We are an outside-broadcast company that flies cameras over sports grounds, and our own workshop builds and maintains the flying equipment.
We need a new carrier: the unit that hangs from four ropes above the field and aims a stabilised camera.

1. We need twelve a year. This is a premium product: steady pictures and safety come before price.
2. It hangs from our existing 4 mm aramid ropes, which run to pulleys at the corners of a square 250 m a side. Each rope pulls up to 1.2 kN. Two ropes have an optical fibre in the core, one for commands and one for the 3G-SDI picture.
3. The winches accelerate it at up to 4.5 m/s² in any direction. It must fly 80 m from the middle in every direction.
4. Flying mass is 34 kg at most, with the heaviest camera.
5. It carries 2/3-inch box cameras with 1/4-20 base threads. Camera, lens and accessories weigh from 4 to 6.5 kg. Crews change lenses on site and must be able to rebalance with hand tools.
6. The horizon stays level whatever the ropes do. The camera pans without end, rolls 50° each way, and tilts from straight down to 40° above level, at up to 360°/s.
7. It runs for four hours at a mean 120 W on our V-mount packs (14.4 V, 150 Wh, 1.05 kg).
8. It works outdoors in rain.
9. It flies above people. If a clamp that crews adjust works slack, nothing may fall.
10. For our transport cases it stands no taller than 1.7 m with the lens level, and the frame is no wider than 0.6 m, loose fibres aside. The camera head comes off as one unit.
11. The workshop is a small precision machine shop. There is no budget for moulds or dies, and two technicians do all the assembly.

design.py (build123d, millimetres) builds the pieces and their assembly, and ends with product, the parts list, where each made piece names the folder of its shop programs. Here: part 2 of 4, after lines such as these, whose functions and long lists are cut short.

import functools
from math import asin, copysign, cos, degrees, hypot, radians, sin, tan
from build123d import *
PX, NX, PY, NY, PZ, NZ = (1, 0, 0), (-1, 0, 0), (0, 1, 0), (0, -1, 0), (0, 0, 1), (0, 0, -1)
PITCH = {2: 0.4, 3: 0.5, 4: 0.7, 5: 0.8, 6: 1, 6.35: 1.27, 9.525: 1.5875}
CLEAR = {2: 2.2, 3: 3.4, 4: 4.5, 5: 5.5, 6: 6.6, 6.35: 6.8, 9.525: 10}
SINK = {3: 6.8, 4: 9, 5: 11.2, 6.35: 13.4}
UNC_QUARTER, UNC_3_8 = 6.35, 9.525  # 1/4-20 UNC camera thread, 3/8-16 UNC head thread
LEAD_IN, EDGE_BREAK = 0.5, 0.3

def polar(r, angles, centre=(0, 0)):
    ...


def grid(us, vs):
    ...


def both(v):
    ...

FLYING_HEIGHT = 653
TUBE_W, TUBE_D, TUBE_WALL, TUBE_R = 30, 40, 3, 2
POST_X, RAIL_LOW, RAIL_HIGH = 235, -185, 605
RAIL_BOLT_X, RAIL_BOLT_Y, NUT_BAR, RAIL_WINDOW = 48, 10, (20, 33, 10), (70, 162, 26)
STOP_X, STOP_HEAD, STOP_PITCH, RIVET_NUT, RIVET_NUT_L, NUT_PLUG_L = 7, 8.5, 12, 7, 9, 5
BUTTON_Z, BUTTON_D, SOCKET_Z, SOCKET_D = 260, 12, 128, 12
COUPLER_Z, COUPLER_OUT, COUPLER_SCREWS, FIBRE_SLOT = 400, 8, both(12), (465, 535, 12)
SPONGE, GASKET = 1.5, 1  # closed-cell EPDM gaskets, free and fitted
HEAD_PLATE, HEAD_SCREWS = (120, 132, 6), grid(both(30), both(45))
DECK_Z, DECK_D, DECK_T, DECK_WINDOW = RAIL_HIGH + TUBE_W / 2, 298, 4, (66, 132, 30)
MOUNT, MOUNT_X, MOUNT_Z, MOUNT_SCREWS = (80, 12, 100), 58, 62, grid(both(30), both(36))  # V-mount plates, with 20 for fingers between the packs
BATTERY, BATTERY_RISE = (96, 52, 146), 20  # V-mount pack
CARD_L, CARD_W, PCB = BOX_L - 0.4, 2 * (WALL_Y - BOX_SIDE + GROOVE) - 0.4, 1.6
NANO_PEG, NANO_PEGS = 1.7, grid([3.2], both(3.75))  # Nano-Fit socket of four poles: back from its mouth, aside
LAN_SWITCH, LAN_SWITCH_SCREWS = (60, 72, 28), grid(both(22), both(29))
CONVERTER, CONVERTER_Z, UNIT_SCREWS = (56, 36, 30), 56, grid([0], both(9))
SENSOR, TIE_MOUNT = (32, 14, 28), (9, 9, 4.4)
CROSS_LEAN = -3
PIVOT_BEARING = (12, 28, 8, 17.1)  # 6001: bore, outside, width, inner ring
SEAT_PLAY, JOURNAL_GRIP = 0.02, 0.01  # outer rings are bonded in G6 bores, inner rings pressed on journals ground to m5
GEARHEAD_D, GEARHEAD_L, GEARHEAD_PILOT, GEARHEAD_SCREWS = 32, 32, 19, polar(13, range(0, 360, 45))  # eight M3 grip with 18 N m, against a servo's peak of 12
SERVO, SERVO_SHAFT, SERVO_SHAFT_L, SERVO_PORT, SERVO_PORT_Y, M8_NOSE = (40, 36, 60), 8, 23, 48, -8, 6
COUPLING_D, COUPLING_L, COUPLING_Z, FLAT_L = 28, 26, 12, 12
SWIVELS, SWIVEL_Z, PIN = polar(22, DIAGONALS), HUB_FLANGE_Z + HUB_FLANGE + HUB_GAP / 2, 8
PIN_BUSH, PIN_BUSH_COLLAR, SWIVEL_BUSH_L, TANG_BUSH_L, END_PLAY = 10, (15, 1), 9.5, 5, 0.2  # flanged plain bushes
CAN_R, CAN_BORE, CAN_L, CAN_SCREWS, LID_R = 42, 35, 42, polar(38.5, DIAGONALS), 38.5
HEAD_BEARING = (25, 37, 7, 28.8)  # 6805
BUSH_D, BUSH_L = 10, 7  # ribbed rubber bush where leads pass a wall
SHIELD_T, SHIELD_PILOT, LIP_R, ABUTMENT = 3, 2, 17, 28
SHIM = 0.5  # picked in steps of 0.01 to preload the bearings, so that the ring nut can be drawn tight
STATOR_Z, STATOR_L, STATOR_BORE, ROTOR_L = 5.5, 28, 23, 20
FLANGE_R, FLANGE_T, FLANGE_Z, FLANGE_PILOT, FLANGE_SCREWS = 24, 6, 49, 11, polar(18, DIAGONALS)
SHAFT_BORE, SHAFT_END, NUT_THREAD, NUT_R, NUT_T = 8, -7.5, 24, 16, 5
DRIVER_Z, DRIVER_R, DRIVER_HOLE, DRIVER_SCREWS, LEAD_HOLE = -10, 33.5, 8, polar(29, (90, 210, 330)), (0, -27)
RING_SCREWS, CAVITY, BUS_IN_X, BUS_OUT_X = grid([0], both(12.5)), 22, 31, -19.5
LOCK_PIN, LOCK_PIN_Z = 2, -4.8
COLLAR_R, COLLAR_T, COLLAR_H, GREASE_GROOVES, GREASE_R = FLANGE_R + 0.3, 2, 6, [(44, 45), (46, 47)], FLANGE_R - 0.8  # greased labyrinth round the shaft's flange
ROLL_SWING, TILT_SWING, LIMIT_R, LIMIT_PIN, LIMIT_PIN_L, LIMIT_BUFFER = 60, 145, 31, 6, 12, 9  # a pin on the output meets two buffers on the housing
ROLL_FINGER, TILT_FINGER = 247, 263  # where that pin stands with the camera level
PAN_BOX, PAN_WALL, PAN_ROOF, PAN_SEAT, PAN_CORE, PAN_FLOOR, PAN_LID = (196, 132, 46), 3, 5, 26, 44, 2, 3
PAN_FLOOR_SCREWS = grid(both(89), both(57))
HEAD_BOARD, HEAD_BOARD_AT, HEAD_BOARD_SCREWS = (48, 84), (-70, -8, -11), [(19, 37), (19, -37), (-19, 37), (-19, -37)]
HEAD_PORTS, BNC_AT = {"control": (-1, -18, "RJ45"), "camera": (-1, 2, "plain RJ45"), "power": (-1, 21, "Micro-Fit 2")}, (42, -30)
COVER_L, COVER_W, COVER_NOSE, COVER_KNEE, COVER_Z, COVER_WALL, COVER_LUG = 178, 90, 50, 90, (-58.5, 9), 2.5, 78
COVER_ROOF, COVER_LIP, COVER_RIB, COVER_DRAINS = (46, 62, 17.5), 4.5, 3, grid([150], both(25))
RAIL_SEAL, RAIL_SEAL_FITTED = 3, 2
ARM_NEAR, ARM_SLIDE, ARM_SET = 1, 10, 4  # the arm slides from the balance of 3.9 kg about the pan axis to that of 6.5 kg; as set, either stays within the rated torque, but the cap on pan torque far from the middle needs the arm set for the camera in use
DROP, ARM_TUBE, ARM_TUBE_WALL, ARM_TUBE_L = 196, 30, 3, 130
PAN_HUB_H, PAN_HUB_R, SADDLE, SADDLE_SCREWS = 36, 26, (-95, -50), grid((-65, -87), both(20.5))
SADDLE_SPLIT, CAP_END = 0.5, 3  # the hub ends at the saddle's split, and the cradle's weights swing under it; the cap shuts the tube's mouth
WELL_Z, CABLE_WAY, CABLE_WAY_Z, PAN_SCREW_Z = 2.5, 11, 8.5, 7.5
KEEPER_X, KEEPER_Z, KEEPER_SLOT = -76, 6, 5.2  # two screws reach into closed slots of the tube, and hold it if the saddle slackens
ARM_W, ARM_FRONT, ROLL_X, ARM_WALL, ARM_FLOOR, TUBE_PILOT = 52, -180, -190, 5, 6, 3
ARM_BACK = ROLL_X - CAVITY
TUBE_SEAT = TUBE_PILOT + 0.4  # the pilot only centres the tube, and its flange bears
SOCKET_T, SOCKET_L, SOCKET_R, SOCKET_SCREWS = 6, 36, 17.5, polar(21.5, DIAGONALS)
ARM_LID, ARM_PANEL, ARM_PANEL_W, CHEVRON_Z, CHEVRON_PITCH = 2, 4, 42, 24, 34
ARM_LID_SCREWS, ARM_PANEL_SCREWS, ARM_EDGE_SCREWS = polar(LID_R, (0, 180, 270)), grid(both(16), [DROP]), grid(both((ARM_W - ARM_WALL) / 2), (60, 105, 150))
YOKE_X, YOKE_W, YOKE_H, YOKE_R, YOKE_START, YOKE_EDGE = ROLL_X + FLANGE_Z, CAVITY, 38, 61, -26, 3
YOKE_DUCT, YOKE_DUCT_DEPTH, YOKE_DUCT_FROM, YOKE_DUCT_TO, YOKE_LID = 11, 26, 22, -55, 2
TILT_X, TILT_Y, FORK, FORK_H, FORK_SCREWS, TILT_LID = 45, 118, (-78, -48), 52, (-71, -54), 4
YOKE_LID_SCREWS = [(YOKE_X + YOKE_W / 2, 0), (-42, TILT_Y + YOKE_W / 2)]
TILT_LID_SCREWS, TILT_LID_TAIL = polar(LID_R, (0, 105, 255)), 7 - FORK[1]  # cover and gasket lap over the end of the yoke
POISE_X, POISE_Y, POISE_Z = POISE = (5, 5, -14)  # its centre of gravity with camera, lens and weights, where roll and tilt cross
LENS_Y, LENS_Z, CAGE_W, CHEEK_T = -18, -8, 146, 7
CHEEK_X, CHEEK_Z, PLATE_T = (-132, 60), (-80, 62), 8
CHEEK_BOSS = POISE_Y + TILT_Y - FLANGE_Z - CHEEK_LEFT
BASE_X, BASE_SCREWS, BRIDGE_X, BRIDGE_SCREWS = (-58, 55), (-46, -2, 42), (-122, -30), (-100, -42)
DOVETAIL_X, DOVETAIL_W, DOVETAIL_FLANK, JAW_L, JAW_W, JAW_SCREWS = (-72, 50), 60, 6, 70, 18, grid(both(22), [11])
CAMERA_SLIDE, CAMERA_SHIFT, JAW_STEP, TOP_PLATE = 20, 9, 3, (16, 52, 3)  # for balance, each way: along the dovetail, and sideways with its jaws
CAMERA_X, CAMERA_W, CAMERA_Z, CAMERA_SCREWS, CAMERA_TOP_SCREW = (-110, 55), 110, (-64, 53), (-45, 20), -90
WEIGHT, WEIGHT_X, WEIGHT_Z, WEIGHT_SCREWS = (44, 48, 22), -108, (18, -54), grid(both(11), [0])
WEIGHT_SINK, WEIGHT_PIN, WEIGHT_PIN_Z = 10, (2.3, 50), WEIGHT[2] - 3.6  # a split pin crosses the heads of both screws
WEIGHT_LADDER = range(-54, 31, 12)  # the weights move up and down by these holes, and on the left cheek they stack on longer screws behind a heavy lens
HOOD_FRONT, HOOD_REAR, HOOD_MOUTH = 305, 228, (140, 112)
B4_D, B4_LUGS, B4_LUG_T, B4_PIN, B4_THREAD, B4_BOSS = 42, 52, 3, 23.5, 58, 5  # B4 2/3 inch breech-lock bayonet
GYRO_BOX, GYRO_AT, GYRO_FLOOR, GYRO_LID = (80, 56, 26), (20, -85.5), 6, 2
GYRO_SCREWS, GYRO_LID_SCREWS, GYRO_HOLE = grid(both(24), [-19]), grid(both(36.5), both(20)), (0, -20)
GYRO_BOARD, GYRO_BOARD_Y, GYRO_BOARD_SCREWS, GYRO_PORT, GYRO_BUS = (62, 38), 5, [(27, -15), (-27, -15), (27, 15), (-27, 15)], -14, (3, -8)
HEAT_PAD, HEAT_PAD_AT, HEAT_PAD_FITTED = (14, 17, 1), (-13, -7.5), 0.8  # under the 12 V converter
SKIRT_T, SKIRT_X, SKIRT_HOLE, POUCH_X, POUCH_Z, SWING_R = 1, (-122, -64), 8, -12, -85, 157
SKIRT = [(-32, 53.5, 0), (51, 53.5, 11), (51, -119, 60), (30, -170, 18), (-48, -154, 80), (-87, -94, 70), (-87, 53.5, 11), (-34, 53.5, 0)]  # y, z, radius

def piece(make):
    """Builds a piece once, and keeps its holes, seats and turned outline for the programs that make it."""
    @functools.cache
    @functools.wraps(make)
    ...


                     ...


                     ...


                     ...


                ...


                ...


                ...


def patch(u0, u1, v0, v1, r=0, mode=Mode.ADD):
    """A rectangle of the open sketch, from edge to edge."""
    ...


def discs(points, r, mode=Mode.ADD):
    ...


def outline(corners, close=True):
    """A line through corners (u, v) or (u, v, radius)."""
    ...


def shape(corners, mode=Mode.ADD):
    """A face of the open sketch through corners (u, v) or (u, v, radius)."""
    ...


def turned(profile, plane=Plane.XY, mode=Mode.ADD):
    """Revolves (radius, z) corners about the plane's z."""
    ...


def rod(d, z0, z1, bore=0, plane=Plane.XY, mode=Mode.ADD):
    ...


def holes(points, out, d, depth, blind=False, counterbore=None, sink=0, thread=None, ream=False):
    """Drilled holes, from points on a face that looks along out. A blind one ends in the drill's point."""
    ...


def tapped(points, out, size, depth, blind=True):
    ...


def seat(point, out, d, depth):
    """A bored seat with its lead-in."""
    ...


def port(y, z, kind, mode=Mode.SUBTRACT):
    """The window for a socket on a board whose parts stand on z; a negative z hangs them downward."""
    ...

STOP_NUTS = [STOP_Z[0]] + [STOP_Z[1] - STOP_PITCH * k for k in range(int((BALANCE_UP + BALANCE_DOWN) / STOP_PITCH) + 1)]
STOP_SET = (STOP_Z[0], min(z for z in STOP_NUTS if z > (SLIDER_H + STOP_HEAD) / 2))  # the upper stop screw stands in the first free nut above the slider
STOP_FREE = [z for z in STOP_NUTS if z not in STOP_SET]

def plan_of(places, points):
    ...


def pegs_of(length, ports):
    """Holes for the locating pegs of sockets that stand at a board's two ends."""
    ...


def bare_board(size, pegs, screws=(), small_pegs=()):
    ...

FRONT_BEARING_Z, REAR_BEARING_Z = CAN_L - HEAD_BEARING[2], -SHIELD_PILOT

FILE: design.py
@piece
def make_bearing_shield():
    r, c, pilot, low, high = (HEAD_BEARING[1] + SEAT_PLAY) / 2, LEAD_IN, CAN_BORE - 0.02, -SHIELD_PILOT, SHIELD_T + SHIELD_PILOT
    with BuildPart() as p:
        turned([(r + c, low), (pilot - c, low), (pilot, low + c), (pilot, 0), (CAN_R, 0), (CAN_R, SHIELD_T), (pilot, SHIELD_T), (pilot, high - c), (pilot - c, high), (r + 3, high), (r + 3, high + 1.5),
                (LIP_R, high + 1.5), (LIP_R, high), (r, high), (r, low + c)])
        holes(at_z(0, CAN_SCREWS), NZ, 4.3, SHIELD_T)
        holes(at_z(low, [LEAD_HOLE]), NZ, BUSH_D, high - low)
        tapped(at_z(low, DRIVER_SCREWS), NZ, 3, high - low, blind=False)
    return p.part


RELIEF = (-2.5, -0.5, 11.2)  # run-out of the M24 x 1 thread: from, to, radius


@piece
def make_hollow_shaft():
    """The front bearing is pressed on; rotor and rear bearing slide on."""
    tight, free = ((HEAD_BEARING[0] + grip) / 2 for grip in both(JOURNAL_GRIP))
    t, c, back = NUT_THREAD / 2, LEAD_IN, FLANGE_Z - FLANGE_T
    with BuildPart() as p:
        turned([(SHAFT_BORE + 1, SHAFT_END), (t - c, SHAFT_END), (t, SHAFT_END + c), (t, RELIEF[0]), (RELIEF[2], RELIEF[0]), (RELIEF[2], RELIEF[1]), (t, RELIEF[1]), (free, RELIEF[1] + c),
                (free, FRONT_BEARING_Z), (tight, FRONT_BEARING_Z), (tight, CAN_L), (ABUTMENT / 2, CAN_L), (ABUTMENT / 2, back),
                (FLANGE_R, back), *[q for a, b in GREASE_GROOVES for q in ((FLANGE_R, a), (GREASE_R, a), (GREASE_R, b), (FLANGE_R, b))],
                (FLANGE_R, FLANGE_Z - c), (FLANGE_R - c, FLANGE_Z), (FLANGE_PILOT - 0.02, FLANGE_Z), (FLANGE_PILOT - 0.02, FLANGE_Z + 2 - c), (FLANGE_PILOT - 0.02 - c, FLANGE_Z + 2),
                (SHAFT_BORE + 1, FLANGE_Z + 2), (SHAFT_BORE, FLANGE_Z + 1), (SHAFT_BORE, SHAFT_END + 1)])
        tapped(at_z(FLANGE_Z, FLANGE_SCREWS), PZ, 5, FLANGE_T, blind=False)
        holes([(0, t, LOCK_PIN_Z)], PY, LOCK_PIN, t - SHAFT_BORE + c)
    return p.part


@piece
def make_ring_nut():
    """A coiled pin through nut and shaft locks it, and the magnet shuts the pin in. The shaft is drilled through the nut's hole once the nut is tight."""
    with BuildPart() as p:
        turned([(NUT_THREAD / 2, 0), (NUT_R - LEAD_IN, 0), (NUT_R, LEAD_IN), (NUT_R, NUT_T - 1), (14, NUT_T - 1), (14, NUT_T), (NUT_THREAD / 2, NUT_T)])
        holes(at_z(0, polar(14, (0, 180))), NZ, 2, 2.5, blind=True)  # for a pin spanner
        holes([(0, NUT_R, LOCK_PIN_Z - REAR_BEARING_Z + NUT_T)], PY, LOCK_PIN, NUT_R - NUT_THREAD / 2 + LEAD_IN)
    return p.part


@piece
def make_driver_board():
    with BuildPart() as p:
        with BuildSketch():
            Circle(DRIVER_R)
            Circle(DRIVER_HOLE, mode=Mode.SUBTRACT)
            patch(-5, 5, -LEAD_HOLE[1] - 6, DRIVER_R + 5, 2, Mode.SUBTRACT)
            discs([(x, -y) for x, y in DRIVER_SCREWS], 1.6, Mode.SUBTRACT)
            discs(RING_SCREWS, CLEAR[2] / 2, Mode.SUBTRACT)
            discs([(x - back, y) for x in (BUS_IN_X, BUS_OUT_X) for back, y in NANO_PEGS], NANO_PEG / 2, Mode.SUBTRACT)
        extrude(amount=PCB)
    return p.part


# ---------------------------------------------------------------- head
HEAD_BOARD_PLACE = Pos(*HEAD_BOARD_AT) * Rot(180, 0, 0)
PAN_LID_SCREWS = polar(LID_R, (90, 270))


@piece
def make_pan_housing():
    """Open below."""
    length, width, height = PAN_BOX
    x, y = length / 2 - PAN_WALL, width / 2 - PAN_WALL
    end = [(x - 14, -y, 7), (x - 14, 11 - y, 3), (x, 11 - y, 7), (x, y - 11, 7), (x - 14, y - 11, 3), (x - 14, y, 7)]
    with BuildPart() as p:
        with BuildSketch():
            RectangleRounded(length, width, 12)
        extrude(amount=-height)
        with BuildSketch(plane_z(-height)):
            shape(end + [(-u, -v, r) for u, v, r in end])
        extrude(amount=height - PAN_SEAT, mode=Mode.SUBTRACT)
        with BuildSketch(plane_z(-PAN_SEAT)):
            for s in both(1):
                shape([(s * u, v, r) for u, v, r in end + [(PAN_CORE, y, 7), (PAN_CORE, -y, 7)]])
            patch(-PAN_CORE - 1, 0, -21, 21)
        extrude(amount=PAN_SEAT - PAN_ROOF, mode=Mode.SUBTRACT)
        rod(2 * CAN_R + 6.4, -PAN_LID, 0, mode=Mode.SUBTRACT)
        with BuildSketch(plane_x(-length / 2)):
            for _, v, kind in HEAD_PORTS.values():
                port(HEAD_BOARD_AT[1] - v, HEAD_BOARD_AT[2] - PCB, kind, Mode.ADD)
        extrude(amount=PAN_WALL, mode=Mode.SUBTRACT)
        seat((0, 0, -PAN_SEAT), NZ, 2 * CAN_BORE, PAN_SEAT - PAN_LID)
        tapped(at_z(0, HEAD_SCREWS), PZ, UNC_3_8, 18)
        tapped(at_z(-PAN_LID, PAN_LID_SCREWS), PZ, 3, 7)
        tapped(at_z(-PAN_SEAT, CAN_SCREWS), NZ, 4, 10)
        tapped(at_z(-height, PAN_FLOOR_SCREWS), NZ, 3, 8)
        holes(at_z(0, plan_of([HEAD_BOARD_PLACE], HEAD_BOARD_SCREWS)), PZ, 2.5, PAN_ROOF, thread=(3, PAN_ROOF, PITCH[3]))
        holes(at_x(-length / 2, [BNC_AT]), NX, 8.7, PAN_WALL, thread=(UNC_3_8, PAN_WALL, 0.794))  # BNC, 3/8-32 UNEF
    return p.part


@piece
def make_pan_floor():
    with BuildPart() as p:
        with BuildSketch():
            RectangleRounded(*PAN_BOX[:2], 12)
            Circle(CAN_R + 0.5, mode=Mode.SUBTRACT)
            discs(PAN_FLOOR_SCREWS, CLEAR[3] / 2, Mode.SUBTRACT)
        extrude(amount=PAN_FLOOR)
    return p.part


@piece
def make_pan_lid():
    with BuildPart() as p:
        with BuildSketch():
            Circle(CAN_R + 3)
        extrude(amount=PAN_LID)
        holes(at_z(PAN_LID, PAN_LID_SCREWS), PZ, CLEAR[3], PAN_LID, sink=SINK[3])
    return p.part


def cover_plan(inset):
    length, w, nose = COVER_L - inset, COVER_W - inset, COVER_NOSE - 0.6 * inset
    shape([(0, -w), (COVER_KNEE, -w, 180 - inset), (length, -nose, 50 - inset), (length, nose, 50 - inset), (COVER_KNEE, w, 180 - inset), (0, w)])


LUG_T, LUG_Z, COVER_SLOT = 9, COVER_Z[1] + 5, TUBE_D / 2 + RAIL_SEAL_FITTED
ROOF_SLOT = COVER_SLOT + 2  # the roofs slide past the heads of the rail's screws


def cover_lug(y):
    shape([(y - 7, COVER_Z[1] - 1), (y + 7, COVER_Z[1] - 1), (y + 6, LUG_Z + 6, 5), (y - 6, LUG_Z + 6, 5)])


def seam_rib(plane):
    """The face in which the halves meet, from the rail round one side to the pan motor."""
    (low, high), (_, roof_y, roof_z) = COVER_Z, COVER_ROOF

    def edge(out, start):
        return [(start, roof_z + out), (roof_y + out, roof_z + out, max(out, 0)), (roof_y + out, high + out), (COVER_W + out, high + out, 4 + out), (COVER_W + out, low - out, 12 + out), (CAN_R + 1, low - out)]

    with BuildSketch(plane) as s:
        shape(edge(COVER_RIB, ROOF_SLOT) + edge(-COVER_WALL, COVER_SLOT + COVER_LIP)[::-1] + [(COVER_SLOT + COVER_LIP, 0), (COVER_SLOT, 0), (COVER_SLOT, high), (ROOF_SLOT, high)])
        cover_lug(COVER_LUG)
        discs([(COVER_LUG, LUG_Z)], CLEAR[4] / 2, Mode.SUBTRACT)
    return s.sketch


@piece
def make_rain_cover():
    """One of two like halves. Its lips lie on the head plate at z = 0 and carry the seals along the rail; its roofs cover the head's screws."""
    w, (low, high), (roof_x, roof_y, roof_z), slot = COVER_WALL, COVER_Z, COVER_ROOF, COVER_SLOT
    rib = seam_rib(Plane.YZ)
    with BuildPart() as p:
        for inset, mode in ((0, Mode.ADD), (w, Mode.SUBTRACT)):
            with BuildPart(mode=mode) as skin:
                with BuildSketch(plane_z(low + inset)):
                    cover_plan(inset)
                extrude(amount=high - low - 2 * inset)
                fillet(skin.edges().group_by(Axis.Z)[0].filter_by(lambda e: e.center().X > 1), 12 - inset)
                fillet(skin.edges().group_by(Axis.Z)[-1].filter_by(lambda e: e.center().X > 1), 4 - inset)
                with BuildSketch():
                    shape([(0, roof_y - inset), (roof_x - inset, roof_y - inset, 11 - inset), (roof_x - inset, inset - roof_y, 11 - inset), (0, inset - roof_y)])
                extrude(amount=roof_z - inset)
        for length, top, half, mode in ((COVER_L - w, high - 1, slot + COVER_LIP, Mode.ADD), (roof_x - 1, roof_z - 1, slot + COVER_LIP, Mode.ADD), (COVER_L, roof_z, slot, Mode.SUBTRACT)):
            with BuildSketch():
                patch(0, length, *both(half))
            extrude(amount=top, mode=mode)
        with BuildSketch(plane_z(high)):
            patch(0, roof_x, *both(ROOF_SLOT))
        extrude(amount=roof_z, mode=Mode.SUBTRACT)
        with BuildSketch(plane_z(low)):  # a kerb keeps water from the pan motor
            Circle(CAN_R + 1 + w)
            patch(0, COVER_L, *both(COVER_W), mode=Mode.INTERSECT)
        extrude(amount=w + 1.5)
        for half in (rib, mirror(rib, Plane.XZ, mode=Mode.PRIVATE)):
            extrude(half, COVER_RIB, dir=PX)
        rod(2 * CAN_R + 2, low - COVER_RIB, low / 2, mode=Mode.SUBTRACT)
        with BuildSketch(Plane.YZ):
            for y in both(COVER_LUG):
                cover_lug(y)
        extrude(amount=LUG_T)
        holes(at_x(LUG_T, grid(both(COVER_LUG), [LUG_Z])), PX, CLEAR[4], LUG_T)
        holes(at_z(low, COVER_DRAINS), NZ, CLEAR[4], w)
    return p.part


@piece
def make_seam_seal():
    face = seam_rib(Plane.XY)
    with BuildPart() as p:
        extrude(face, SPONGE)
    return p.part


@piece
def make_rail_seal():
    with BuildPart() as p:
        Box(COVER_L - COVER_WALL, COVER_Z[1], RAIL_SEAL, align=(Align.MIN, Align.CENTER, Align.MIN))
    return p.part


@piece
def make_pan_hub():
    h, r = PAN_HUB_H / 2, PAN_HUB_R
    with BuildPart() as p:
        with BuildSketch(plane_z(SADDLE_SPLIT)):
            Circle(r)
            shape([(0, r), (SADDLE[0], r, 4), (SADDLE[0], -r, 4), (0, -r)])
        extrude(amount=h - SADDLE_SPLIT)
        chamfer(p.edges().group_by(Axis.Z)[0], 1)
        rod(ARM_TUBE, *SADDLE, plane=Plane.YZ, mode=Mode.SUBTRACT)
        rod(2 * FLANGE_PILOT - 2, WELL_Z, h, mode=Mode.SUBTRACT)
        seat((0, 0, h), PZ, 2 * FLANGE_PILOT, 3)
        holes([(SADDLE[1], 0, CABLE_WAY_Z)], NX, CABLE_WAY, -SADDLE[1] - 3)
        holes(at_z(SADDLE_SPLIT, FLANGE_SCREWS), NZ, CLEAR[5], h - SADDLE_SPLIT, counterbore=(9.5, PAN_SCREW_Z - SADDLE_SPLIT))
        tapped(at_z(h, SADDLE_SCREWS), PZ, 4, h - SADDLE_SPLIT, blind=False)
        for s in both(1):
            tapped([(KEEPER_X, s * r, KEEPER_Z)], (0, s, 0), 5, r - ARM_TUBE / 2 + ARM_TUBE_WALL, blind=False)
    return p.part


@piece
def make_saddle_cap():
    h = PAN_HUB_H / 2
    with BuildPart() as p:
        with BuildSketch(plane_z(-h)):
            patch(SADDLE[0], SADDLE[1] + CAP_END, *both(PAN_HUB_R), 4)
        extrude(amount=h - SADDLE_SPLIT)
        rod(ARM_TUBE, *SADDLE, plane=Plane.YZ, mode=Mode.SUBTRACT)
        holes(at_z(-h, SADDLE_SCREWS), NZ, CLEAR[4], h - SADDLE_SPLIT, counterbore=(8, 8))
    return p.part


KEEPER_SLOT_AT = ARM_NEAR + KEEPER_X + ARM_SLIDE / 2 - ARM_FRONT


@piece
def make_arm_tube():
    """Turned in one with its flange, which lies on the arm at z = 0."""
    r, bore, rim, c = ARM_TUBE / 2, ARM_TUBE / 2 - ARM_TUBE_WALL, ARM_W / 2, LEAD_IN
    with BuildPart() as p:
        turned([(bore + c, -TUBE_PILOT), (r - c, -TUBE_PILOT), (r, c - TUBE_PILOT), (r, 0), (rim, 0), (rim, SOCKET_T - c), (rim - c, SOCKET_T), (SOCKET_R, SOCKET_T), (SOCKET_R, SOCKET_L - 2), (r, SOCKET_L),
                (r, ARM_TUBE_L - c), (r - c, ARM_TUBE_L), (bore + c, ARM_TUBE_L), (bore, ARM_TUBE_L - c), (bore, c - TUBE_PILOT)])
        with BuildSketch(Plane.YZ):
            with Locations((KEEPER_Z, KEEPER_SLOT_AT)):
                SlotCenterToCenter(ARM_SLIDE, KEEPER_SLOT, rotation=90)
        extrude(amount=r, both=True, mode=Mode.SUBTRACT)
        holes(at_z(0, SOCKET_SCREWS), NZ, CLEAR[4], SOCKET_T)
    return p.part


def arm_outline(plane):
    with BuildSketch(plane) as s:
        Circle(CAN_R)
        patch(*both(ARM_W / 2), 0, DROP)
        fillet(s.vertices().filter_by(lambda v: 10 < v.Y < CAN_R), 20)
        discs([(0, DROP)], ARM_W / 2)
    return s.sketch


@piece
def make_head_arm():
    face, inner = arm_outline(plane_x(ARM_BACK)), ARM_W / 2 - ARM_WALL
    with BuildPart() as p:
        extrude(face, ARM_FRONT - ARM_BACK)
        with BuildSketch(plane_x(ROLL_X)):
            patch(*both(CAN_R + 1), -CAN_R - 1, CAN_R + 1)
        extrude(amount=ARM_FRONT - ROLL_X, mode=Mode.SUBTRACT)
        with BuildSketch(plane_x(ARM_BACK)):
            patch(*both(inner - 2), 0, CAN_R + 20)
        extrude(amount=CAVITY - 4, mode=Mode.SUBTRACT)
        with BuildSketch(plane_x(ARM_BACK)):
            patch(*both(inner), CAN_R + 8, DROP - 24, 7)
            patch(-10, 10, DROP - 40, DROP + 10, 7)
        extrude(amount=ARM_FRONT - ARM_BACK - ARM_FLOOR, mode=Mode.SUBTRACT)
        seat((ROLL_X, 0, 0), PX, 2 * CAN_BORE, CAVITY)
        seat((ARM_FRONT, 0, DROP), PX, ARM_TUBE + 0.1, TUBE_SEAT)
        holes([(ARM_FRONT - TUBE_SEAT, 0, DROP)], PX, 18, ARM_FLOOR - TUBE_SEAT)
        tapped(at_x(ROLL_X, CAN_SCREWS), PX, 4, 10)
        tapped([(ARM_FRONT, y, DROP + z) for y, z in SOCKET_SCREWS], PX, 4, 12)
        tapped(at_x(ARM_BACK, ARM_LID_SCREWS + ARM_PANEL_SCREWS), NX, 3, 8)
        tapped(at_x(ARM_BACK, ARM_EDGE_SCREWS), NX, 2, 6)
    return p.part


@piece
def make_arm_gasket():
    face = arm_outline(Plane.XY)
    with BuildPart() as p:
        with BuildSketch():
            add(face)
            Circle(CAN_BORE - 1, mode=Mode.SUBTRACT)
            patch(*both(ARM_W / 2 - ARM_WALL - 1), 0, DROP - 24, 7, Mode.SUBTRACT)
            discs(ARM_LID_SCREWS + ARM_PANEL_SCREWS, CLEAR[3] / 2, Mode.SUBTRACT)
            discs(ARM_EDGE_SCREWS, CLEAR[2] / 2, Mode.SUBTRACT)
        extrude(amount=SPONGE)
    return p.part


@piece
def make_arm_cover():
    outer = ARM_BACK - ARM_LID - ARM_PANEL
    face = arm_outline(plane_x(ARM_BACK))
    with BuildPart() as p:
        extrude(face, -ARM_LID)
        with BuildSketch(plane_x(outer)):
            with Locations((0, DROP / 2)):
                SlotCenterToCenter(DROP, ARM_PANEL_W, rotation=90)
        extrude(amount=ARM_PANEL)
        chamfer(p.edges().group_by(Axis.X)[0], 1.5)
        with BuildSketch(plane_x(outer)):
            for k, s in grid(range(4), both(1)):
                z = CHEVRON_Z + k * CHEVRON_PITCH
                shape([(s * 2.5, z, 2.2), (s * 18, z + 9, 2.2), (s * 18, z + 36, 2.2), (s * 2.5, z + 27, 2.2)])
            discs([(0, DROP)], 12)
        extrude(amount=3, mode=Mode.SUBTRACT)
        holes(at_x(ARM_BACK - ARM_LID, ARM_LID_SCREWS), NX, CLEAR[3], ARM_LID)
        holes(at_x(ARM_BACK - ARM_LID, ARM_EDGE_SCREWS), NX, CLEAR[2], ARM_LID)
        holes(at_x(outer, ARM_PANEL_SCREWS), NX, CLEAR[3], ARM_LID + ARM_PANEL)
    return p.part


def yoke_band(width, start, end, first=0, last=0):
    """A band along the yoke's middle line, from y = start round the bend to x = end."""
    x, y, h = YOKE_X + YOKE_W / 2, TILT_Y + YOKE_W / 2, width / 2
    shape([(x - h, start, first), (x + h, start, first), (x + h, y - h, YOKE_R - h), (end, y - h, last), (end, y + h, last), (x - h, y + h, YOKE_R + h)])


@piece
def make_yoke():
    h, tip, y = YOKE_H / 2, TILT_X + FORK[1], TILT_Y + YOKE_W / 2
    with BuildPart() as p:
        with BuildSketch():
            yoke_band(YOKE_W, YOKE_START, tip, 6, 4)
        extrude(amount=h, both=True)
        fillet(p.edges().group_by(Axis.Z)[0] + p.edges().group_by(Axis.Z)[-1], YOKE_EDGE)
        with BuildSketch(plane_z(h)):
            yoke_band(YOKE_DUCT, YOKE_DUCT_FROM - 4, YOKE_DUCT_TO + 5, 4.5, 4.5)
        extrude(amount=-YOKE_DUCT_DEPTH, mode=Mode.SUBTRACT)
        with BuildSketch(plane_x(YOKE_X)):
            patch(-8, FLANGE_R - 1, -7.5, 7.5, 3.5)
        extrude(amount=YOKE_W - 4, mode=Mode.SUBTRACT)
        seat((YOKE_X, 0, 0), NX, 2 * FLANGE_PILOT, 3)
        holes(at_x(YOKE_X, FLANGE_SCREWS), NX, CLEAR[5], YOKE_W)
        holes([(tip, y, 0)], PX, 10.5, tip - YOKE_DUCT_TO)
        holes([(YOKE_X, -v, u) for u, v in polar(LIMIT_R, [ROLL_FINGER])], NX, LIMIT_PIN, LIMIT_PIN_L / 2, blind=True, sink=LIMIT_PIN + 0.6)
        tapped(at_z(h, YOKE_LID_SCREWS), PZ, 3, 7)
        for s in both(1):
            holes([(TILT_X + x, y, s * h) for x in FORK_SCREWS], (0, 0, s), 4.2, 12, blind=True, thread=(5, 10.5, PITCH[5]))  # the drill stops short of the cable bore
    return p.part


def yoke_lid(thickness):
    with BuildPart() as p:
        with BuildSketch():
            yoke_band(YOKE_W - 2 * YOKE_EDGE, -8, TILT_X + FORK[0] - 1, 4, 4)
            discs(YOKE_LID_SCREWS, CLEAR[3] / 2, Mode.SUBTRACT)
        extrude(amount=thickness)
    return p.part


@piece
def make_yoke_cover():
    return yoke_lid(YOKE_LID)


@piece
def make_yoke_gasket():
    return yoke_lid(SPONGE)


def tilt_outline(z, tail):
    """Seen from the camera, x toward the yoke."""
    with BuildSketch(plane_z(z)) as s:
        Circle(CAN_R)
        shape([(0, -FORK_H / 2), (tail, -FORK_H / 2, 4), (tail, FORK_H / 2, 4), (0, FORK_H / 2)])
        fillet(s.vertices().filter_by(lambda v: abs(hypot(v.X, v.Y) - CAN_R) < 0.01 and abs(v.Y) > 1), 16)
    return s.sketch


TILT_LID_HOLES = [(-x, y) for x, y in TILT_LID_SCREWS]


@piece
def make_tilt_case():
    face = tilt_outline(0, -FORK[0])
    with BuildPart() as p:
        extrude(face, -CAVITY)
        with BuildSketch():
            patch(-FORK[1] - 4.5, 10 - FORK[0], *both(YOKE_H / 2 + 0.06), 4.5)
        extrude(amount=-CAVITY, mode=Mode.SUBTRACT)
        with BuildSketch(plane_z(-CAVITY)):
            patch(0, -FORK[1], -12, 12)
        extrude(amount=CAVITY - 5, mode=Mode.SUBTRACT)
        seat((0, 0, 0), PZ, 2 * CAN_BORE, CAVITY)
        tapped(at_z(0, CAN_SCREWS), PZ, 4, 10)
        tapped(at_z(-CAVITY, TILT_LID_HOLES), NZ, 3, 8)
        for s in both(1):
            holes([(-x, s * FORK_H / 2, -CAVITY / 2) for x in FORK_SCREWS], (0, s, 0), CLEAR[5], (FORK_H - YOKE_H) / 2)
    return p.part


@piece
def make_tilt_cover():
    face = tilt_outline(0, TILT_LID_TAIL)
    with BuildPart() as p:
        extrude(face, -TILT_LID)
        chamfer(p.edges().group_by(Axis.Z)[0], 0.6)
        rod(56, -TILT_LID, 1.5 - TILT_LID, 30, mode=Mode.SUBTRACT)
        holes(at_z(-TILT_LID, TILT_LID_HOLES), NZ, CLEAR[3], TILT_LID)
    return p.part


@piece
def make_tilt_gasket():
    face = tilt_outline(0, TILT_LID_TAIL)
    with BuildPart() as p:
        with BuildSketch():
            add(face)
            Circle(CAN_BORE - 1, mode=Mode.SUBTRACT)
            discs(TILT_LID_HOLES, CLEAR[3] / 2, Mode.SUBTRACT)
        extrude(amount=SPONGE)
    return p.part


# ---------------------------------------------------------------- cradle
BASE_Z, BRIDGE_Z = CHEEK_Z[0], CHEEK_Z[1] - PLATE_T
CHEEK_SCREWS = grid(BASE_SCREWS, [BASE_Z + PLATE_T / 2]) + grid(BRIDGE_SCREWS, [BRIDGE_Z + PLATE_T / 2])
BOSS_SCREWS = [(POISE_X + x, POISE_Z + z) for x, z in FLANGE_SCREWS]
WEIGHT_HOLES = [(WEIGHT_X + x, z) for z in WEIGHT_LADDER for x, _ in WEIGHT_SCREWS]


def on_cheek(points):
    return [(GYRO_AT[0] + x, GYRO_AT[1] - y) for x, y in points]


def cheek(side, windows):
    """Its inner face lies on y = 0."""
    out, (x0, x1), (z0, z1) = (0, side, 0), CHEEK_X, (CHEEK_Z[0] - 2, CHEEK_Z[1] + 2)
    with BuildPart() as p:
        with BuildSketch(Plane.XZ):
            shape([(x0, z0, 8), (x1, z0, 8), (x1, z1 - 24, 8), (x1 - 24, z1, 8), (x0, z1, 8)])
            for window in windows:
                patch(*window, 8, Mode.SUBTRACT)
        extrude(amount=-side * CHEEK_T)
        if side > 0:
            boss, axis = CHEEK_BOSS, Plane((POISE_X, 0, POISE_Z), z_dir=PY)
            finger, centre = TILT_FINGER - 180, (POISE_X, POISE_Z)
            with BuildSketch(Plane.XZ):
                discs([centre], FLANGE_R)
                shape([*polar(FLANGE_R - 0.5, (finger + 55, finger - 55), centre), (*polar(LIMIT_R + 11, [finger], centre)[0], 6)])
            extrude(amount=-boss)
            holes(at_y(boss, polar(LIMIT_R, [finger], centre)), PY, LIMIT_PIN, LIMIT_PIN_L / 2, blind=True, sink=LIMIT_PIN + 0.6)
            rod(2 * FLANGE_PILOT - 2, 0, boss, plane=axis, mode=Mode.SUBTRACT)
            seat((POISE_X, boss, POISE_Z), PY, 2 * FLANGE_PILOT, 3)
            holes(at_y(boss, BOSS_SCREWS), PY, CLEAR[5], boss)
            holes(at_y(CHEEK_T, on_cheek(GYRO_SCREWS)), PY, CLEAR[4], CHEEK_T)
            holes(at_y(CHEEK_T, on_cheek([GYRO_HOLE])), PY, BUSH_D, CHEEK_T)
        holes(at_y(side * CHEEK_T, grid(range(-86, -50, 10), [z1 - 8]) + grid(range(-28, 30, 10), [z1 - 8])), out, CLEAR[5], CHEEK_T)  # for accessories
        holes(at_y(side * CHEEK_T, CHEEK_SCREWS), out, CLEAR[4], CHEEK_T, sink=SINK[4])
        tapped(at_y(side * CHEEK_T, WEIGHT_HOLES), out, 5, CHEEK_T, blind=False)
    return p.part


@piece
def make_left_cheek():
    return cheek(1, [(-80, -34, POISE_Z + 8, 46), (-80, -34, -62, POISE_Z - 8)])


@piece
def make_right_cheek():
    """The notch in its front takes the lens's grip when the camera slides back."""
    return cheek(-1, [(-80, 26, -62, 44), (44, 80, -48, 38)])


def cross_plate(span, screws, windows):
    with BuildSketch() as s:
        patch(*span, *both(CAGE_W / 2))
        for window in windows:
            patch(*window, mode=Mode.SUBTRACT)
    extrude(s.sketch, PLATE_T)
    for side in both(1):
        tapped(at_y(side * CAGE_W / 2, grid(screws, [PLATE_T / 2])), (0, side, 0), 4, 11)


JAW_Y = DOVETAIL_W / 2 - DOVETAIL_FLANK + 1.5
JAWS = [Rot(0, 0, a) * Pos(0, JAW_Y, PLATE_T) for a in (0, 180)]


@piece
def make_cradle_base():
    with BuildPart() as p:
        cross_plate(BASE_X, BASE_SCREWS, [(-42, 40, -16, 16, 8)])
        holes([(x + 2 * shift, y + shift, PLATE_T) for (x, y), shift in grid(plan_of(JAWS, JAW_SCREWS), range(-CAMERA_SHIFT, CAMERA_SHIFT + 1, JAW_STEP))], PZ, CLEAR[4], PLATE_T)
    return p.part


@piece
def make_cradle_bridge():
    x, r = CAMERA_TOP_SCREW, CLEAR[UNC_QUARTER] / 2
    with BuildPart() as p:
        cross_plate(BRIDGE_X, BRIDGE_SCREWS, [(x - CAMERA_SLIDE - r, x + CAMERA_SLIDE + r, *both(CAMERA_SHIFT + r), 3.3), (-110, -42, 22, 54, 8), (-110, -42, -54, -22, 8)])
    return p.part


@piece
def make_top_plate():
    """Spans the bridge's opening under the camera's top screw."""
    with BuildPart() as p:
        with BuildSketch():
            RectangleRounded(*TOP_PLATE[:2], 4)
            Circle(CLEAR[UNC_QUARTER] / 2, mode=Mode.SUBTRACT)
        extrude(amount=TOP_PLATE[2])
    return p.part


@piece
def make_dovetail():
    w, f = DOVETAIL_W / 2, DOVETAIL_FLANK
    with BuildPart() as p:
        with BuildSketch(plane_x(DOVETAIL_X[0])):
            shape([(-w, 0), (w, 0), (w, PLATE_T - f), (w - f, PLATE_T), (f - w, PLATE_T), (-w, PLATE_T - f)])
        extrude(amount=DOVETAIL_X[1] - DOVETAIL_X[0])
        holes(at_z(0, grid(CAMERA_SCREWS, [0])), NZ, CLEAR[UNC_QUARTER], PLATE_T, sink=SINK[UNC_QUARTER])
    return p.part


@piece
def make_dovetail_jaw():
    """Stands on its heel, so that its screws draw the flank down on the dovetail."""
    top = PLATE_T - 0.3
    with BuildPart() as p:
        with BuildSketch(Plane.YZ):
            shape([(0, top), (0, 6.5), (6, 0.5), (JAW_W - 3, 0.5), (JAW_W - 3, 0), (JAW_W, 0), (JAW_W, top)])
        extrude(amount=JAW_L / 2, both=True)
        tapped(at_z(0.5, JAW_SCREWS), NZ, 4, top - 0.5, blind=False)
    return p.part


@piece
def make_trim_weight():
    with BuildPart() as p:
        with BuildSketch():
            RectangleRounded(*WEIGHT[:2], 4)
        extrude(amount=WEIGHT[2])
        chamfer(p.edges().group_by(Axis.Z)[-1], 2)
        holes(at_z(WEIGHT[2], WEIGHT_SCREWS), PZ, CLEAR[5], WEIGHT[2], counterbore=(9.5, WEIGHT_SINK))
        holes([(WEIGHT[0] / 2, 0, WEIGHT_PIN_Z)], PX, 2.5, WEIGHT[0])
    return p.part


GYRO_BOARD_PLACE = Pos(0, GYRO_BOARD_Y, GYRO_FLOOR + 4)
HEAT_PAD_PLACE = GYRO_BOARD_PLACE * Pos(*HEAT_PAD_AT, -HEAT_PAD_FITTED)


@piece
def make_gyro_box():
    length, width, height = GYRO_BOX
    with BuildPart() as p:
        with BuildSketch():
            RectangleRounded(length, width, 6)
        extrude(amount=height)
        with BuildSketch(plane_z(GYRO_FLOOR)):
            RectangleRounded(length - 14, width - 6, 4.5)
        extrude(amount=height, mode=Mode.SUBTRACT)
        with BuildSketch(Plane(HEAT_PAD_PLACE)):
            RectangleRounded(*HEAT_PAD[:2], 1)
        extrude(amount=GYRO_FLOOR - HEAT_PAD_PLACE.position.Z)
        with BuildSketch(plane_y(width / 2)):
            port(GYRO_PORT, GYRO_BOARD_PLACE.position.Z + PCB, "Micro-Fit 2", Mode.ADD)
        extrude(amount=3, mode=Mode.SUBTRACT)
        holes(at_z(0, [GYRO_HOLE]), NZ, BUSH_D, GYRO_FLOOR)
        tapped(at_z(0, GYRO_SCREWS), NZ, 4, GYRO_FLOOR, blind=False)
        tapped(at_z(0, plan_of([GYRO_BOARD_PLACE], GYRO_BOARD_SCREWS)), NZ, 3, GYRO_FLOOR, blind=False)
        tapped(at_z(height, GYRO_LID_SCREWS), PZ, 3, 8)
    return p.part


@piece
def make_gyro_lid():
    with BuildPart() as p:
        with BuildSketch():
            RectangleRounded(*GYRO_BOX[:2], 6)
            discs(GYRO_LID_SCREWS, CLEAR[3] / 2, Mode.SUBTRACT)
        extrude(amount=GYRO_LID)
    return p.part


@piece
def make_gyro_gasket():
    length, width, _ = GYRO_BOX
    with BuildPart() as p:
        with BuildSketch():
            RectangleRounded(length, width, 6)
            RectangleRounded(length - 15, width - 8, 4.5, mode=Mode.SUBTRACT)
            discs(GYRO_LID_SCREWS, CLEAR[3] / 2, Mode.SUBTRACT)
        extrude(amount=SPONGE)
    return p.part


@piece
def make_gyro_board():
    return bare_board(GYRO_BOARD, [(x, y) for y, x in pegs_of(GYRO_BOARD[1], [(1, GYRO_PORT, "Micro-Fit 2")])], GYRO_BOARD_SCREWS, [(GYRO_BUS[0] + x, GYRO_BUS[1] - 2.5) for _, x in NANO_PEGS])


@piece
def make_head_board():
    return bare_board(HEAD_BOARD, pegs_of(HEAD_BOARD[0], HEAD_PORTS.values()), HEAD_BOARD_SCREWS)


def skirt_side(plane=Plane.XY):
    with BuildSketch(plane) as side:
        shape([(SKIRT_X[0], 60), (SKIRT_X[1], 60), (SKIRT_X[1], POUCH_Z, 5), (POUCH_X, POUCH_Z), (POUCH_X, POISE_Z - SWING_R), (-SWING_R, POISE_Z - SWING_R)])
        discs([(POISE_X, POISE_Z)], SWING_R, Mode.INTERSECT)
    return side.sketch

@piece
def make_rain_skirt():
    """A loop of coated cloth that hangs round the camera's sockets."""
    side = extrude(skirt_side(Plane.XZ), 100, both=True)
    inside = Plane.YZ * outline(SKIRT, close=False).offset_2d(SKIRT_T / 2, side=Side.LEFT, closed=False)
    cloth = Shell([face for edge in inside.edges() for face in (Face.extrude(edge, (-SWING_R, 0, 0)) & side).faces()])
    with BuildPart() as p:
        add(Solid.thicken(cloth, SKIRT_T * cloth.faces().sort_by(Axis.Z)[-1].normal_at().Z))
        rod(SKIRT_HOLE, CAMERA_Z[1] - 1, BRIDGE_Z + 1, plane=Plane((CAMERA_TOP_SCREW, LENS_Y, 0)), mode=Mode.SUBTRACT)
    return p.part


@piece
def make_skirt_gusset():
    """Closes the skirt's front below the camera."""
    with BuildPart() as p:
        with BuildSketch():
            shape(SKIRT[1:-1])
            offset(amount=SKIRT_T / 2)
            patch(-100, 100, POUCH_Z, 100, mode=Mode.SUBTRACT)
        extrude(amount=SKIRT_T)
    return p.part


# ---------------------------------------------------------------- bought parts
def key_socket(top, across, depth):
    with BuildSketch(plane_z(top)) as s:
        RegularPolygon(across / 2, 6, major_radius=False)
    extrude(s.sketch, -depth, mode=Mode.SUBTRACT)


def shank(d, length):
    return [(0, -length), (0.4 * d, -length), (d / 2, 0.1 * d - length)]


@functools.cache
def cap_screw(d, length):
    head, key = {2: (3.8, 1.5), 3: (5.5, 2.5), 4: (7, 3), 5: (8.5, 4), UNC_QUARTER: (9.5, 4.8), UNC_3_8: (14.3, 7.9)}[d]
    with BuildPart() as p:
        turned([*shank(d, length), (d / 2, 0), (head / 2, 0), (head / 2, 0.9 * d), (0.45 * head, d), (0, d)])
        key_socket(d, key, 0.55 * d)
    return p.part


@functools.cache
def button_screw(d, length):
    head, key = {3: (5.7, 2), 4: (7.6, 2.5), 5: (9.5, 3), 6: (10.5, 4)}[d]
    with BuildPart() as p:
        turned([*shank(d, length), (d / 2, 0), (head / 2, 0), (head / 2, 0.08 * d), (0.4 * head, 0.36 * d, d / 2), (0.23 * head, 0.55 * d), (0, 0.55 * d)])
        key_socket(0.55 * d, key, 0.35 * d)
    return p.part


@functools.cache
def sunk_screw(d, length):
    with BuildPart() as p:
        turned([*shank(d, length), (d / 2, (d - SINK[d]) / 2), (SINK[d] / 2, 0), (0, 0)])
        key_socket(0, 0.63 * d, 0.4 * d)
    return p.part


@functools.cache
def set_screw(d, length):
    with BuildPart() as p:
        turned([*shank(d, length), (d / 2, 0), (0, 0)])
        key_socket(0, 0.5 * d, 0.5 * d)
    return p.part


@functools.cache
def split_pin(d, length):
    """Its eye stands on z = 0; its legs are bent over once it is in."""
    with BuildPart() as p:
        rod(d, -length, 0.8)
        rod(2 * d, -0.6 * d, 0.6 * d, 0.8 * d, Plane((0, 0, d), z_dir=PY))
    return p.part


@functools.cache
def shoulder_screw(length):
    r = PIN / 2 - 0.02
    with BuildPart() as p:
        turned([*shank(6, length + 11), (3, -length), (r, -length), (r, 0), (6.5, 0), (6.5, 5), (6, 5.5), (0, 5.5)])
        key_socket(5.5, 4, 3.3)
    return p.part


@functools.cache
def lock_nut(d):
    across, body, height = {4: (7, 3.2, 5), 5: (8, 4.7, 6.2), 6: (10, 5.2, 7)}[d]
    with BuildPart() as p:
        with BuildSketch():
            RegularPolygon(across / 2, 6, major_radius=False)
        extrude(amount=body)
        turned([(0, body), (0.47 * across, body), (0.4 * across, height), (0, height)])
        rod(d, 0, height, mode=Mode.SUBTRACT)
    return p.part


@functools.cache
def ring(bore, d, height):
    with BuildPart() as p:
        rod(d, 0, height, bore)
    return p.part


@functools.cache
def pin_bush(length):
    """Its collar lies on z = 0."""
    r, (collar, t) = PIN_BUSH / 2 + 0.02, PIN_BUSH_COLLAR
    with BuildPart() as p:
        turned([(PIN / 2, t - length), (r - 0.3, t - length), (r, t - length + LEAD_IN), (r, 0), (collar / 2, 0), (collar / 2, t), (PIN / 2, t)])
    return p.part


def coiled_pin(d, length): return ring(0.48 * d, d + 0.06, length)
def inner_ring(b): return ring(b[0], b[3], b[2])
def outer_ring(b): return ring(b[3] + 0.1, b[1], b[2])


SERVO_SOCKETS = [((s * (SERVO[0] / 2 + M8_NOSE), SERVO_PORT_Y, -SERVO_PORT), (s, 0, 0)) for s in both(1)]


@piece
def make_servo():
    """Gearhead, and brushless motor with driver and encoder; an M8 bus socket on each side and one on top."""
    w, h, length = SERVO
    with BuildPart() as p:
        turned([(0, -GEARHEAD_L), (GEARHEAD_D / 2, -GEARHEAD_L), (GEARHEAD_D / 2, 0), (GEARHEAD_PILOT / 2 - 0.02, 0), (GEARHEAD_PILOT / 2 - 0.02, 2), (0, 2)])
        with BuildSketch(plane_z(-GEARHEAD_L)):
            RectangleRounded(w, h, 3)
        extrude(amount=-length)
        chamfer(p.edges().group_by(Axis.Z)[0], 1.5)
        with BuildSketch(plane_z(12 - GEARHEAD_L - length)):
            Rectangle(w + 2, h + 2)
            RectangleRounded(w - 1.2, h - 1.2, 2.4, mode=Mode.SUBTRACT)
        extrude(amount=1, mode=Mode.SUBTRACT)
        for mouth, out in SERVO_SOCKETS:
            rod(11, -M8_NOSE, 0, 8, Plane(mouth, z_dir=out))
        rod(11, 0, h / 2 + 3, plane=Plane((0, 0, -SERVO_PORT - 18), z_dir=PY))
        rod(SERVO_SHAFT + 0.06, -16, 2, mode=Mode.SUBTRACT)
        holes(at_z(0, GEARHEAD_SCREWS), PZ, 3, 8)
    return p.part


@piece
def make_bus_terminator():
    with BuildPart() as p:
        turned([*shank(8, M8_NOSE - 1), (4, 0), (5.5, 0), (5.5, 7), (4.5, 8), (4.5, 20, 1.5), (0, 20)])
    return p.part


@piece
def make_servo_shaft():
    r = SERVO_SHAFT / 2
    with BuildPart() as p:
        rod(SERVO_SHAFT, -16, SERVO_SHAFT_L)
        with BuildSketch(plane_z(SERVO_SHAFT_L)):
            patch(-r, r, r - 1, r)
        extrude(amount=-FLAT_L, mode=Mode.SUBTRACT)
    return p.part


@piece
def make_coupling():
    r, half = COUPLING_D / 2, COUPLING_L / 2
    with BuildPart() as p:
        turned([(0, 0), (r, 0), (r, 9), (r - 1.5, 9), (r - 1.5, COUPLING_L - 9), (r, COUPLING_L - 9), (r, COUPLING_L), (0, COUPLING_L)])
        for d, way in ((SERVO_SHAFT, -1), (PIVOT_BEARING[0], 1)):
            with BuildSketch(plane_z(half)):
                Circle(d / 2)
                patch(-d, d, d / 2 - 1, d, mode=Mode.SUBTRACT)
            extrude(amount=way * half, mode=Mode.SUBTRACT)
            with BuildSketch(plane_z(half + way * 4)):
                patch(-0.5, 0.5, -r, 0)
            extrude(amount=way * half, mode=Mode.SUBTRACT)
            rod(6, 5, r, plane=Plane((0, -9.5, half + way * 8.5), z_dir=PX), mode=Mode.SUBTRACT)
    return p.part


@piece
def make_stator():
    with BuildPart() as p:
        rod(2 * CAN_BORE - 0.06, STATOR_Z, STATOR_Z + STATOR_L, 2 * STATOR_BORE)
        chamfer(p.edges().filter_by(GeomType.CIRCLE), 1)
    return p.part


@piece
def make_rotor():
    z, bore = STATOR_Z + (STATOR_L - ROTOR_L) / 2, HEAD_BEARING[0] + 0.04
    with BuildPart() as p:
        rod(2 * STATOR_BORE - 1, z, z + ROTOR_L, bore)
        rod(ABUTMENT, REAR_BEARING_Z + HEAD_BEARING[2] + SHIM, FRONT_BEARING_Z, bore)
    return p.part


RING_HEAD, RING_NECK, RING_END, RING_ROTOR, DRIVE_BUSH_L = -22, 24, 34, 7, 8


@piece
def make_slip_ring_stator():
    with BuildPart() as p:
        rod(12.5, RING_HEAD, RING_NECK)
        rod(31, DRIVER_Z, DRIVER_Z + 2)
        holes(at_z(DRIVER_Z, RING_SCREWS), NZ, 2, 2)
    return p.part


@piece
def make_slip_ring_rotor():
    with BuildPart() as p:
        rod(RING_ROTOR, RING_NECK + 0.1, RING_END)
    return p.part


@piece
def make_drive_bush():
    """Sponge between the pan shaft and the slip ring's rotor: it turns the rotor and lets it float."""
    with BuildPart() as p:
        rod(2 * SHAFT_BORE + 1, 0, DRIVE_BUSH_L, RING_ROTOR - 0.6)
    return p.part


@piece
def make_heat_pad():
    with BuildPart() as p:
        Box(*HEAT_PAD, align=(Align.CENTER, Align.CENTER, Align.MIN))
    return p.part


def v_wedge(y0, y1, grow, top):
    """The V-mount wedge: narrow below, and undercut toward the battery."""
    faces = [plane_y(y) * Face(outline([(-8 - g, -20), (8 + g, -20), (8 + g + (top + 20) / 5, top), (-8 - g - (top + 20) / 5, top)])) for y, g in ((y0, grow + 2), (y1, grow))]
    return Solid.make_loft([f.outer_wire() for f in faces], ruled=True)


MOUNT_HOLES = MOUNT_SCREWS + grid(both(12), [0])


@piece
def make_battery_mount():
    w, t, h = MOUNT
    with BuildPart() as p:
        with BuildSketch(plane_y(t)):
            RectangleRounded(w, h, 6)
        extrude(amount=t)
        add(v_wedge(t - 4, t, 0.05, h / 2), mode=Mode.SUBTRACT)
        with BuildSketch(Plane.YZ):  # latch
            shape([(t - 4, 20), (t - 3.4, 20), (t - 4, 26)])
        extrude(amount=5, both=True)
        holes(at_y(0, MOUNT_HOLES), NY, 3, 6.5)
    return p.part


@piece
def make_battery():
    w, t, h = BATTERY
    with BuildPart() as p:
        with Locations((0, MOUNT[1] + t / 2, BATTERY_RISE)):
            Box(w, t, h)
        fillet(p.edges().filter_by(lambda e: e.center().Y > MOUNT[1] + 1), 7)
        add(v_wedge(MOUNT[1] - 4, MOUNT[1], 0, 20))
    return p.part


@piece
def make_lan_switch():
    with BuildPart() as p:
        Box(*LAN_SWITCH, align=(Align.CENTER, Align.CENTER, Align.MIN))
        fillet(p.edges().filter_by(Axis.X), 2)
        holes(at_z(0, LAN_SWITCH_SCREWS), NZ, 3, 8)
    return p.part


def wall_unit(size):
    with BuildPart() as p:
        Box(*size, align=(Align.CENTER, Align.MAX, Align.CENTER))
        fillet(p.edges().filter_by(Axis.X), 2)
        holes(at_y(0, UNIT_SCREWS), PY, 3, 7)
    return p.part


@piece
def make_video_converter():
    return wall_unit(CONVERTER)


@piece
def make_inertial_sensor():
    return wall_unit(SENSOR)


@piece
def make_fibre_coupler():
    """An LC coupler on its foot; z stands off the upright, y runs along it."""
    with BuildPart() as p:
        with BuildSketch():
            RectangleRounded(32, 14, 3)
        extrude(amount=2)
        with BuildSketch():
            RectangleRounded(13, 28, 1.5)
        extrude(amount=COUPLER_OUT + 6)
        holes(at_z(2, grid(COUPLER_SCREWS, [0])), PZ, CLEAR[3], 2)
    return p.part


@piece
def make_rivet_nut():
    r = RIVET_NUT / 2
    with BuildPart() as p:
        turned([(2.5, -RIVET_NUT_L), (r - LEAD_IN, -RIVET_NUT_L), (r, LEAD_IN - RIVET_NUT_L), (r, -0.5), (r + 0.5, 0), (2.5, 0)])
    return p.part


@piece
def make_lead_bush():
    """Its collar lies on z = 0."""
    r = BUSH_D / 2
    with BuildPart() as p:
        turned([(r - 0.7, -BUSH_L), (r - 0.3, -BUSH_L), (r, 1 - BUSH_L), (r + 0.2, -4.5), (r, -4.5), (r, -3.5), (r + 0.2, -2), (r, -2), (r, 0), (r + 1, 0), (r + 0.8, 0.8), (r - 0.2, 0.8), (r - 0.7, 0.3)])
    return p.part


@piece
def make_tie_mount():
    """The bundle lies along x on its bridge."""
    with BuildPart() as p:
        with BuildSketch(Plane.XZ):
            shape([(-TIE_MOUNT[0] / 2, 0), (TIE_MOUNT[0] / 2, 0), (3, TIE_MOUNT[2]), (-3, TIE_MOUNT[2])])
            patch(-1.8, 1.8, 1, 3, mode=Mode.SUBTRACT)
        extrude(amount=2.2, both=True)
        Box(*TIE_MOUNT[:2], 1, align=(Align.CENTER, Align.CENTER, Align.MIN))
    return p.part


@piece
def make_power_button():
    r = BUTTON_D / 2
    with BuildPart() as p:
        turned([(0, -14), (r, -14), (r, 0), (r + 2.5, 0), (r + 1.5, 2), (r - 1, 2), (r - 1, 3), (0, 3)])
    return p.part


def panel_socket(thread, across, nose, length):
    with BuildPart() as p:
        with BuildSketch():
            RegularPolygon(across / 2, 6, major_radius=False)
        extrude(amount=3)
        rod(thread, -6, 0)
        rod(nose, 3, length)
    return p.part


@piece
def make_suspension_socket():
    return panel_socket(SOCKET_D, 15, 10, 6)


@piece
def make_video_socket():
    return panel_socket(UNC_3_8, 12, 9.6, 6)


@piece
def make_camera():
    (x0, x1), (z0, z1), w = CAMERA_X, CAMERA_Z, CAMERA_W / 2
    with BuildPart() as p:
        with BuildSketch(plane_x(x0)):
            patch(-w, w, z0, z1, 8)
        extrude(amount=x1 - x0 - B4_BOSS)
        chamfer(p.edges().group_by(Axis.X)[-1] + p.edges().group_by(Axis.X)[0], 3)
        for s in both(1):
            with BuildSketch(plane_y(s * w)):
                with Locations((-30, -30)):
                    with GridLocations(7, 0, 8, 1):
                        SlotOverall(30, 3, rotation=90)
            extrude(amount=s * 1.5, mode=Mode.SUBTRACT)
        with BuildSketch(plane_x(x0)):  # rear panel: menu buttons, spare sockets, vents
            discs(grid(range(-36, 37, 12), [38]), 3)
        extrude(amount=-1.5)
        with BuildSketch(plane_x(x0)):
            spare = grid((-38, -20, -2), (16, -4))
            discs(spare, 4.8)
            discs(spare, 3.4, Mode.SUBTRACT)
        extrude(amount=-9)
        with BuildSketch(plane_x(x0)):
            with Locations(*grid([-20], range(-50, -21, 7))):
                SlotOverall(46, 3)
        extrude(amount=1.5, mode=Mode.SUBTRACT)
        rod(B4_THREAD, x1 - B4_BOSS, x1, plane=Plane((0, 0, LENS_Z), z_dir=PX))
        rod(3, x1, x1 + 2, plane=Plane((0, 0, LENS_Z + B4_PIN), z_dir=PX))
        rod(B4_D + 0.05, x1 - 9, x1, plane=Plane((0, 0, LENS_Z), z_dir=PX), mode=Mode.SUBTRACT)
        holes(at_z(z0, grid(CAMERA_SCREWS, [0])), NZ, UNC_QUARTER, 10)
        holes([(CAMERA_TOP_SCREW, 0, z1)], PZ, UNC_QUARTER, 10)
    return p.part


def bayonet(x, start, play):
    with BuildSketch(plane_x(x)) as s:
        with PolarLocations(B4_D / 2, 3, start):
            Rectangle(B4_LUGS / 2, 18 + 2 * play)
        Circle(B4_LUGS / 2 + play, mode=Mode.INTERSECT)
    return s.sketch


@piece
def make_lock_ring():
    x, r = CAMERA_X[1], B4_THREAD / 2
    gaps = bayonet(x + B4_LUG_T, 30, 0.5)
    with BuildPart() as p:
        turned([(r, x - 4), (r + 4, x - 4), (r + 4, x + 2 * B4_LUG_T), (B4_D / 2 + 0.3, x + 2 * B4_LUG_T), (B4_D / 2 + 0.3, x + B4_LUG_T), (r, x + B4_LUG_T)], Plane.YZ)
        rod(6, r + 2, r + 16, plane=Plane((x + 1, 0, 0)))
        extrude(gaps, B4_LUG_T, mode=Mode.SUBTRACT)
    return p.part


@piece
def make_lens():
    x = CAMERA_X[1]
    lugs = bayonet(x, 90, 0)
    with BuildPart() as p:
        turned([(0, x - 8), (B4_D / 2, x - 8), (B4_D / 2, x + 8), (30, x + 8), (30, x + 24), (35, x + 26), (35, x + 52), (37, x + 52), (37, x + 64), (35, x + 64), (35, x + 72), (38, x + 72), (38, x + 98),
                (36, x + 98), (36, x + 108), (42, x + 114), (42, x + 158), (47.5, x + 166), (47.5, x + 196), (43, x + 196), (43, x + 192), (0, x + 192)], Plane.YZ)
        extrude(lugs, B4_LUG_T)
        rod(3.05, x, x + B4_LUG_T, plane=Plane((0, 0, B4_PIN), z_dir=PX), mode=Mode.SUBTRACT)
        with BuildSketch(plane_x(x + 120)):  # ribs of the focus ring
            with PolarLocations(42, 30):
                Rectangle(2, 3)
        extrude(amount=32, mode=Mode.SUBTRACT)
        with BuildPart() as grip:  # zoom and iris servo
            with BuildSketch(plane_x(x + 14)):
                patch(-88, -28, -34, 40, 20)
            extrude(amount=96)
            fillet(grip.edges().group_by(Axis.X)[0] + grip.edges().group_by(Axis.X)[-1], 8)
        with BuildSketch(plane_x(x + 56)):  # focus servo
            patch(24, 56, 6, 38, 7)
        extrude(amount=54)
    return p.part


@piece
def make_front_glass():
    x = CAMERA_X[1] + 192
    with BuildPart() as p:
        turned([(0, x), (43, x), (43, x + 1), (22, x + 8, 120), (0, x + 8)], Plane.YZ)
    return p.part


@piece
def make_lens_hood():
    w, h = HOOD_MOUTH
    with BuildPart() as p:
        for wall, mode in ((0, Mode.ADD), (2.5, Mode.SUBTRACT)):
            for x, size, r in ((HOOD_REAR + 16 + wall, (w - 22, h - 4), 34), (HOOD_FRONT - 26, (w - 4, h), 22), (HOOD_FRONT, (w, h), 16)):
                with BuildSketch(plane_x(x)):
                    RectangleRounded(size[0] - 2 * wall, size[1] - 2 * wall, r - wall)
            loft(mode=mode)
        rod(103, HOOD_REAR, HOOD_REAR + 17, plane=Plane.YZ)
        rod(10, 50, 62, plane=Plane((HOOD_REAR + 8, 0, 0), z_dir=PY))
        rod(95, HOOD_REAR, HOOD_REAR + 22, plane=Plane.YZ, mode=Mode.SUBTRACT)
    return p.part


# ---------------------------------------------------------------- places
def facing(origin, z, x=None):
    return Plane(origin, x_dir=x, z_dir=z).location


def seated(frames, points, out):
    """Screws, nuts or spacers at the points of each frame, their own z along out."""
    return [at * facing(q, out) for at in (frames if isinstance(frames, list) else [frames]) for q in points]


def shifted(frames, x=0, y=0, z=0):
    return [at * Pos(x, y, z) for at in frames]


FRAME = Pos(0, 0, FLYING_HEIGHT)
CROSS = FRAME * Rot(CROSS_LEAN, 0, 0)
HALF_TURNS = [Rot(0, 0, 0), Rot(0, 0, 180)]
POSTS = [FRAME * turn * Pos(POST_X, 0, 0) for turn in HALF_TURNS]
UPRIGHTS = [FRAME * Pos(x, 0, 0) for x in both(POST_X)]
RAILS = [FRAME * Pos(0, 0, RAIL_LOW) * Rot(0, 180, 0), FRAME * Pos(0, 0, RAIL_HIGH)]
CORNERS = [FRAME * Pos(x, 0, z) * Rot(0, a, 0) for x, z, a in ((POST_X, RAIL_LOW, 0), (-POST_X, RAIL_LOW, 90), (-POST_X, RAIL_HIGH, 180), (POST_X, RAIL_HIGH, 270))]
STOPS, RIVET_NUTS, NUT_PLUGS = ([q for at, s in zip(UPRIGHTS, both(1)) for q in seated(at, at_y(TUBE_D / 2, grid([-s * STOP_X], heights)), PY)] for heights in (STOP_SET, STOP_NUTS, STOP_FREE))
NUT_BARS = [at * Pos(x, 0, TUBE_W / 2 - TUBE_WALL) for at in RAILS for x in both(RAIL_BOLT_X)]
COUPLERS = [at * facing((-TUBE_W / 2, 0, COUPLER_Z), NX, NY) for at in POSTS]
DECK = FRAME * Pos(0, 0, DECK_Z)
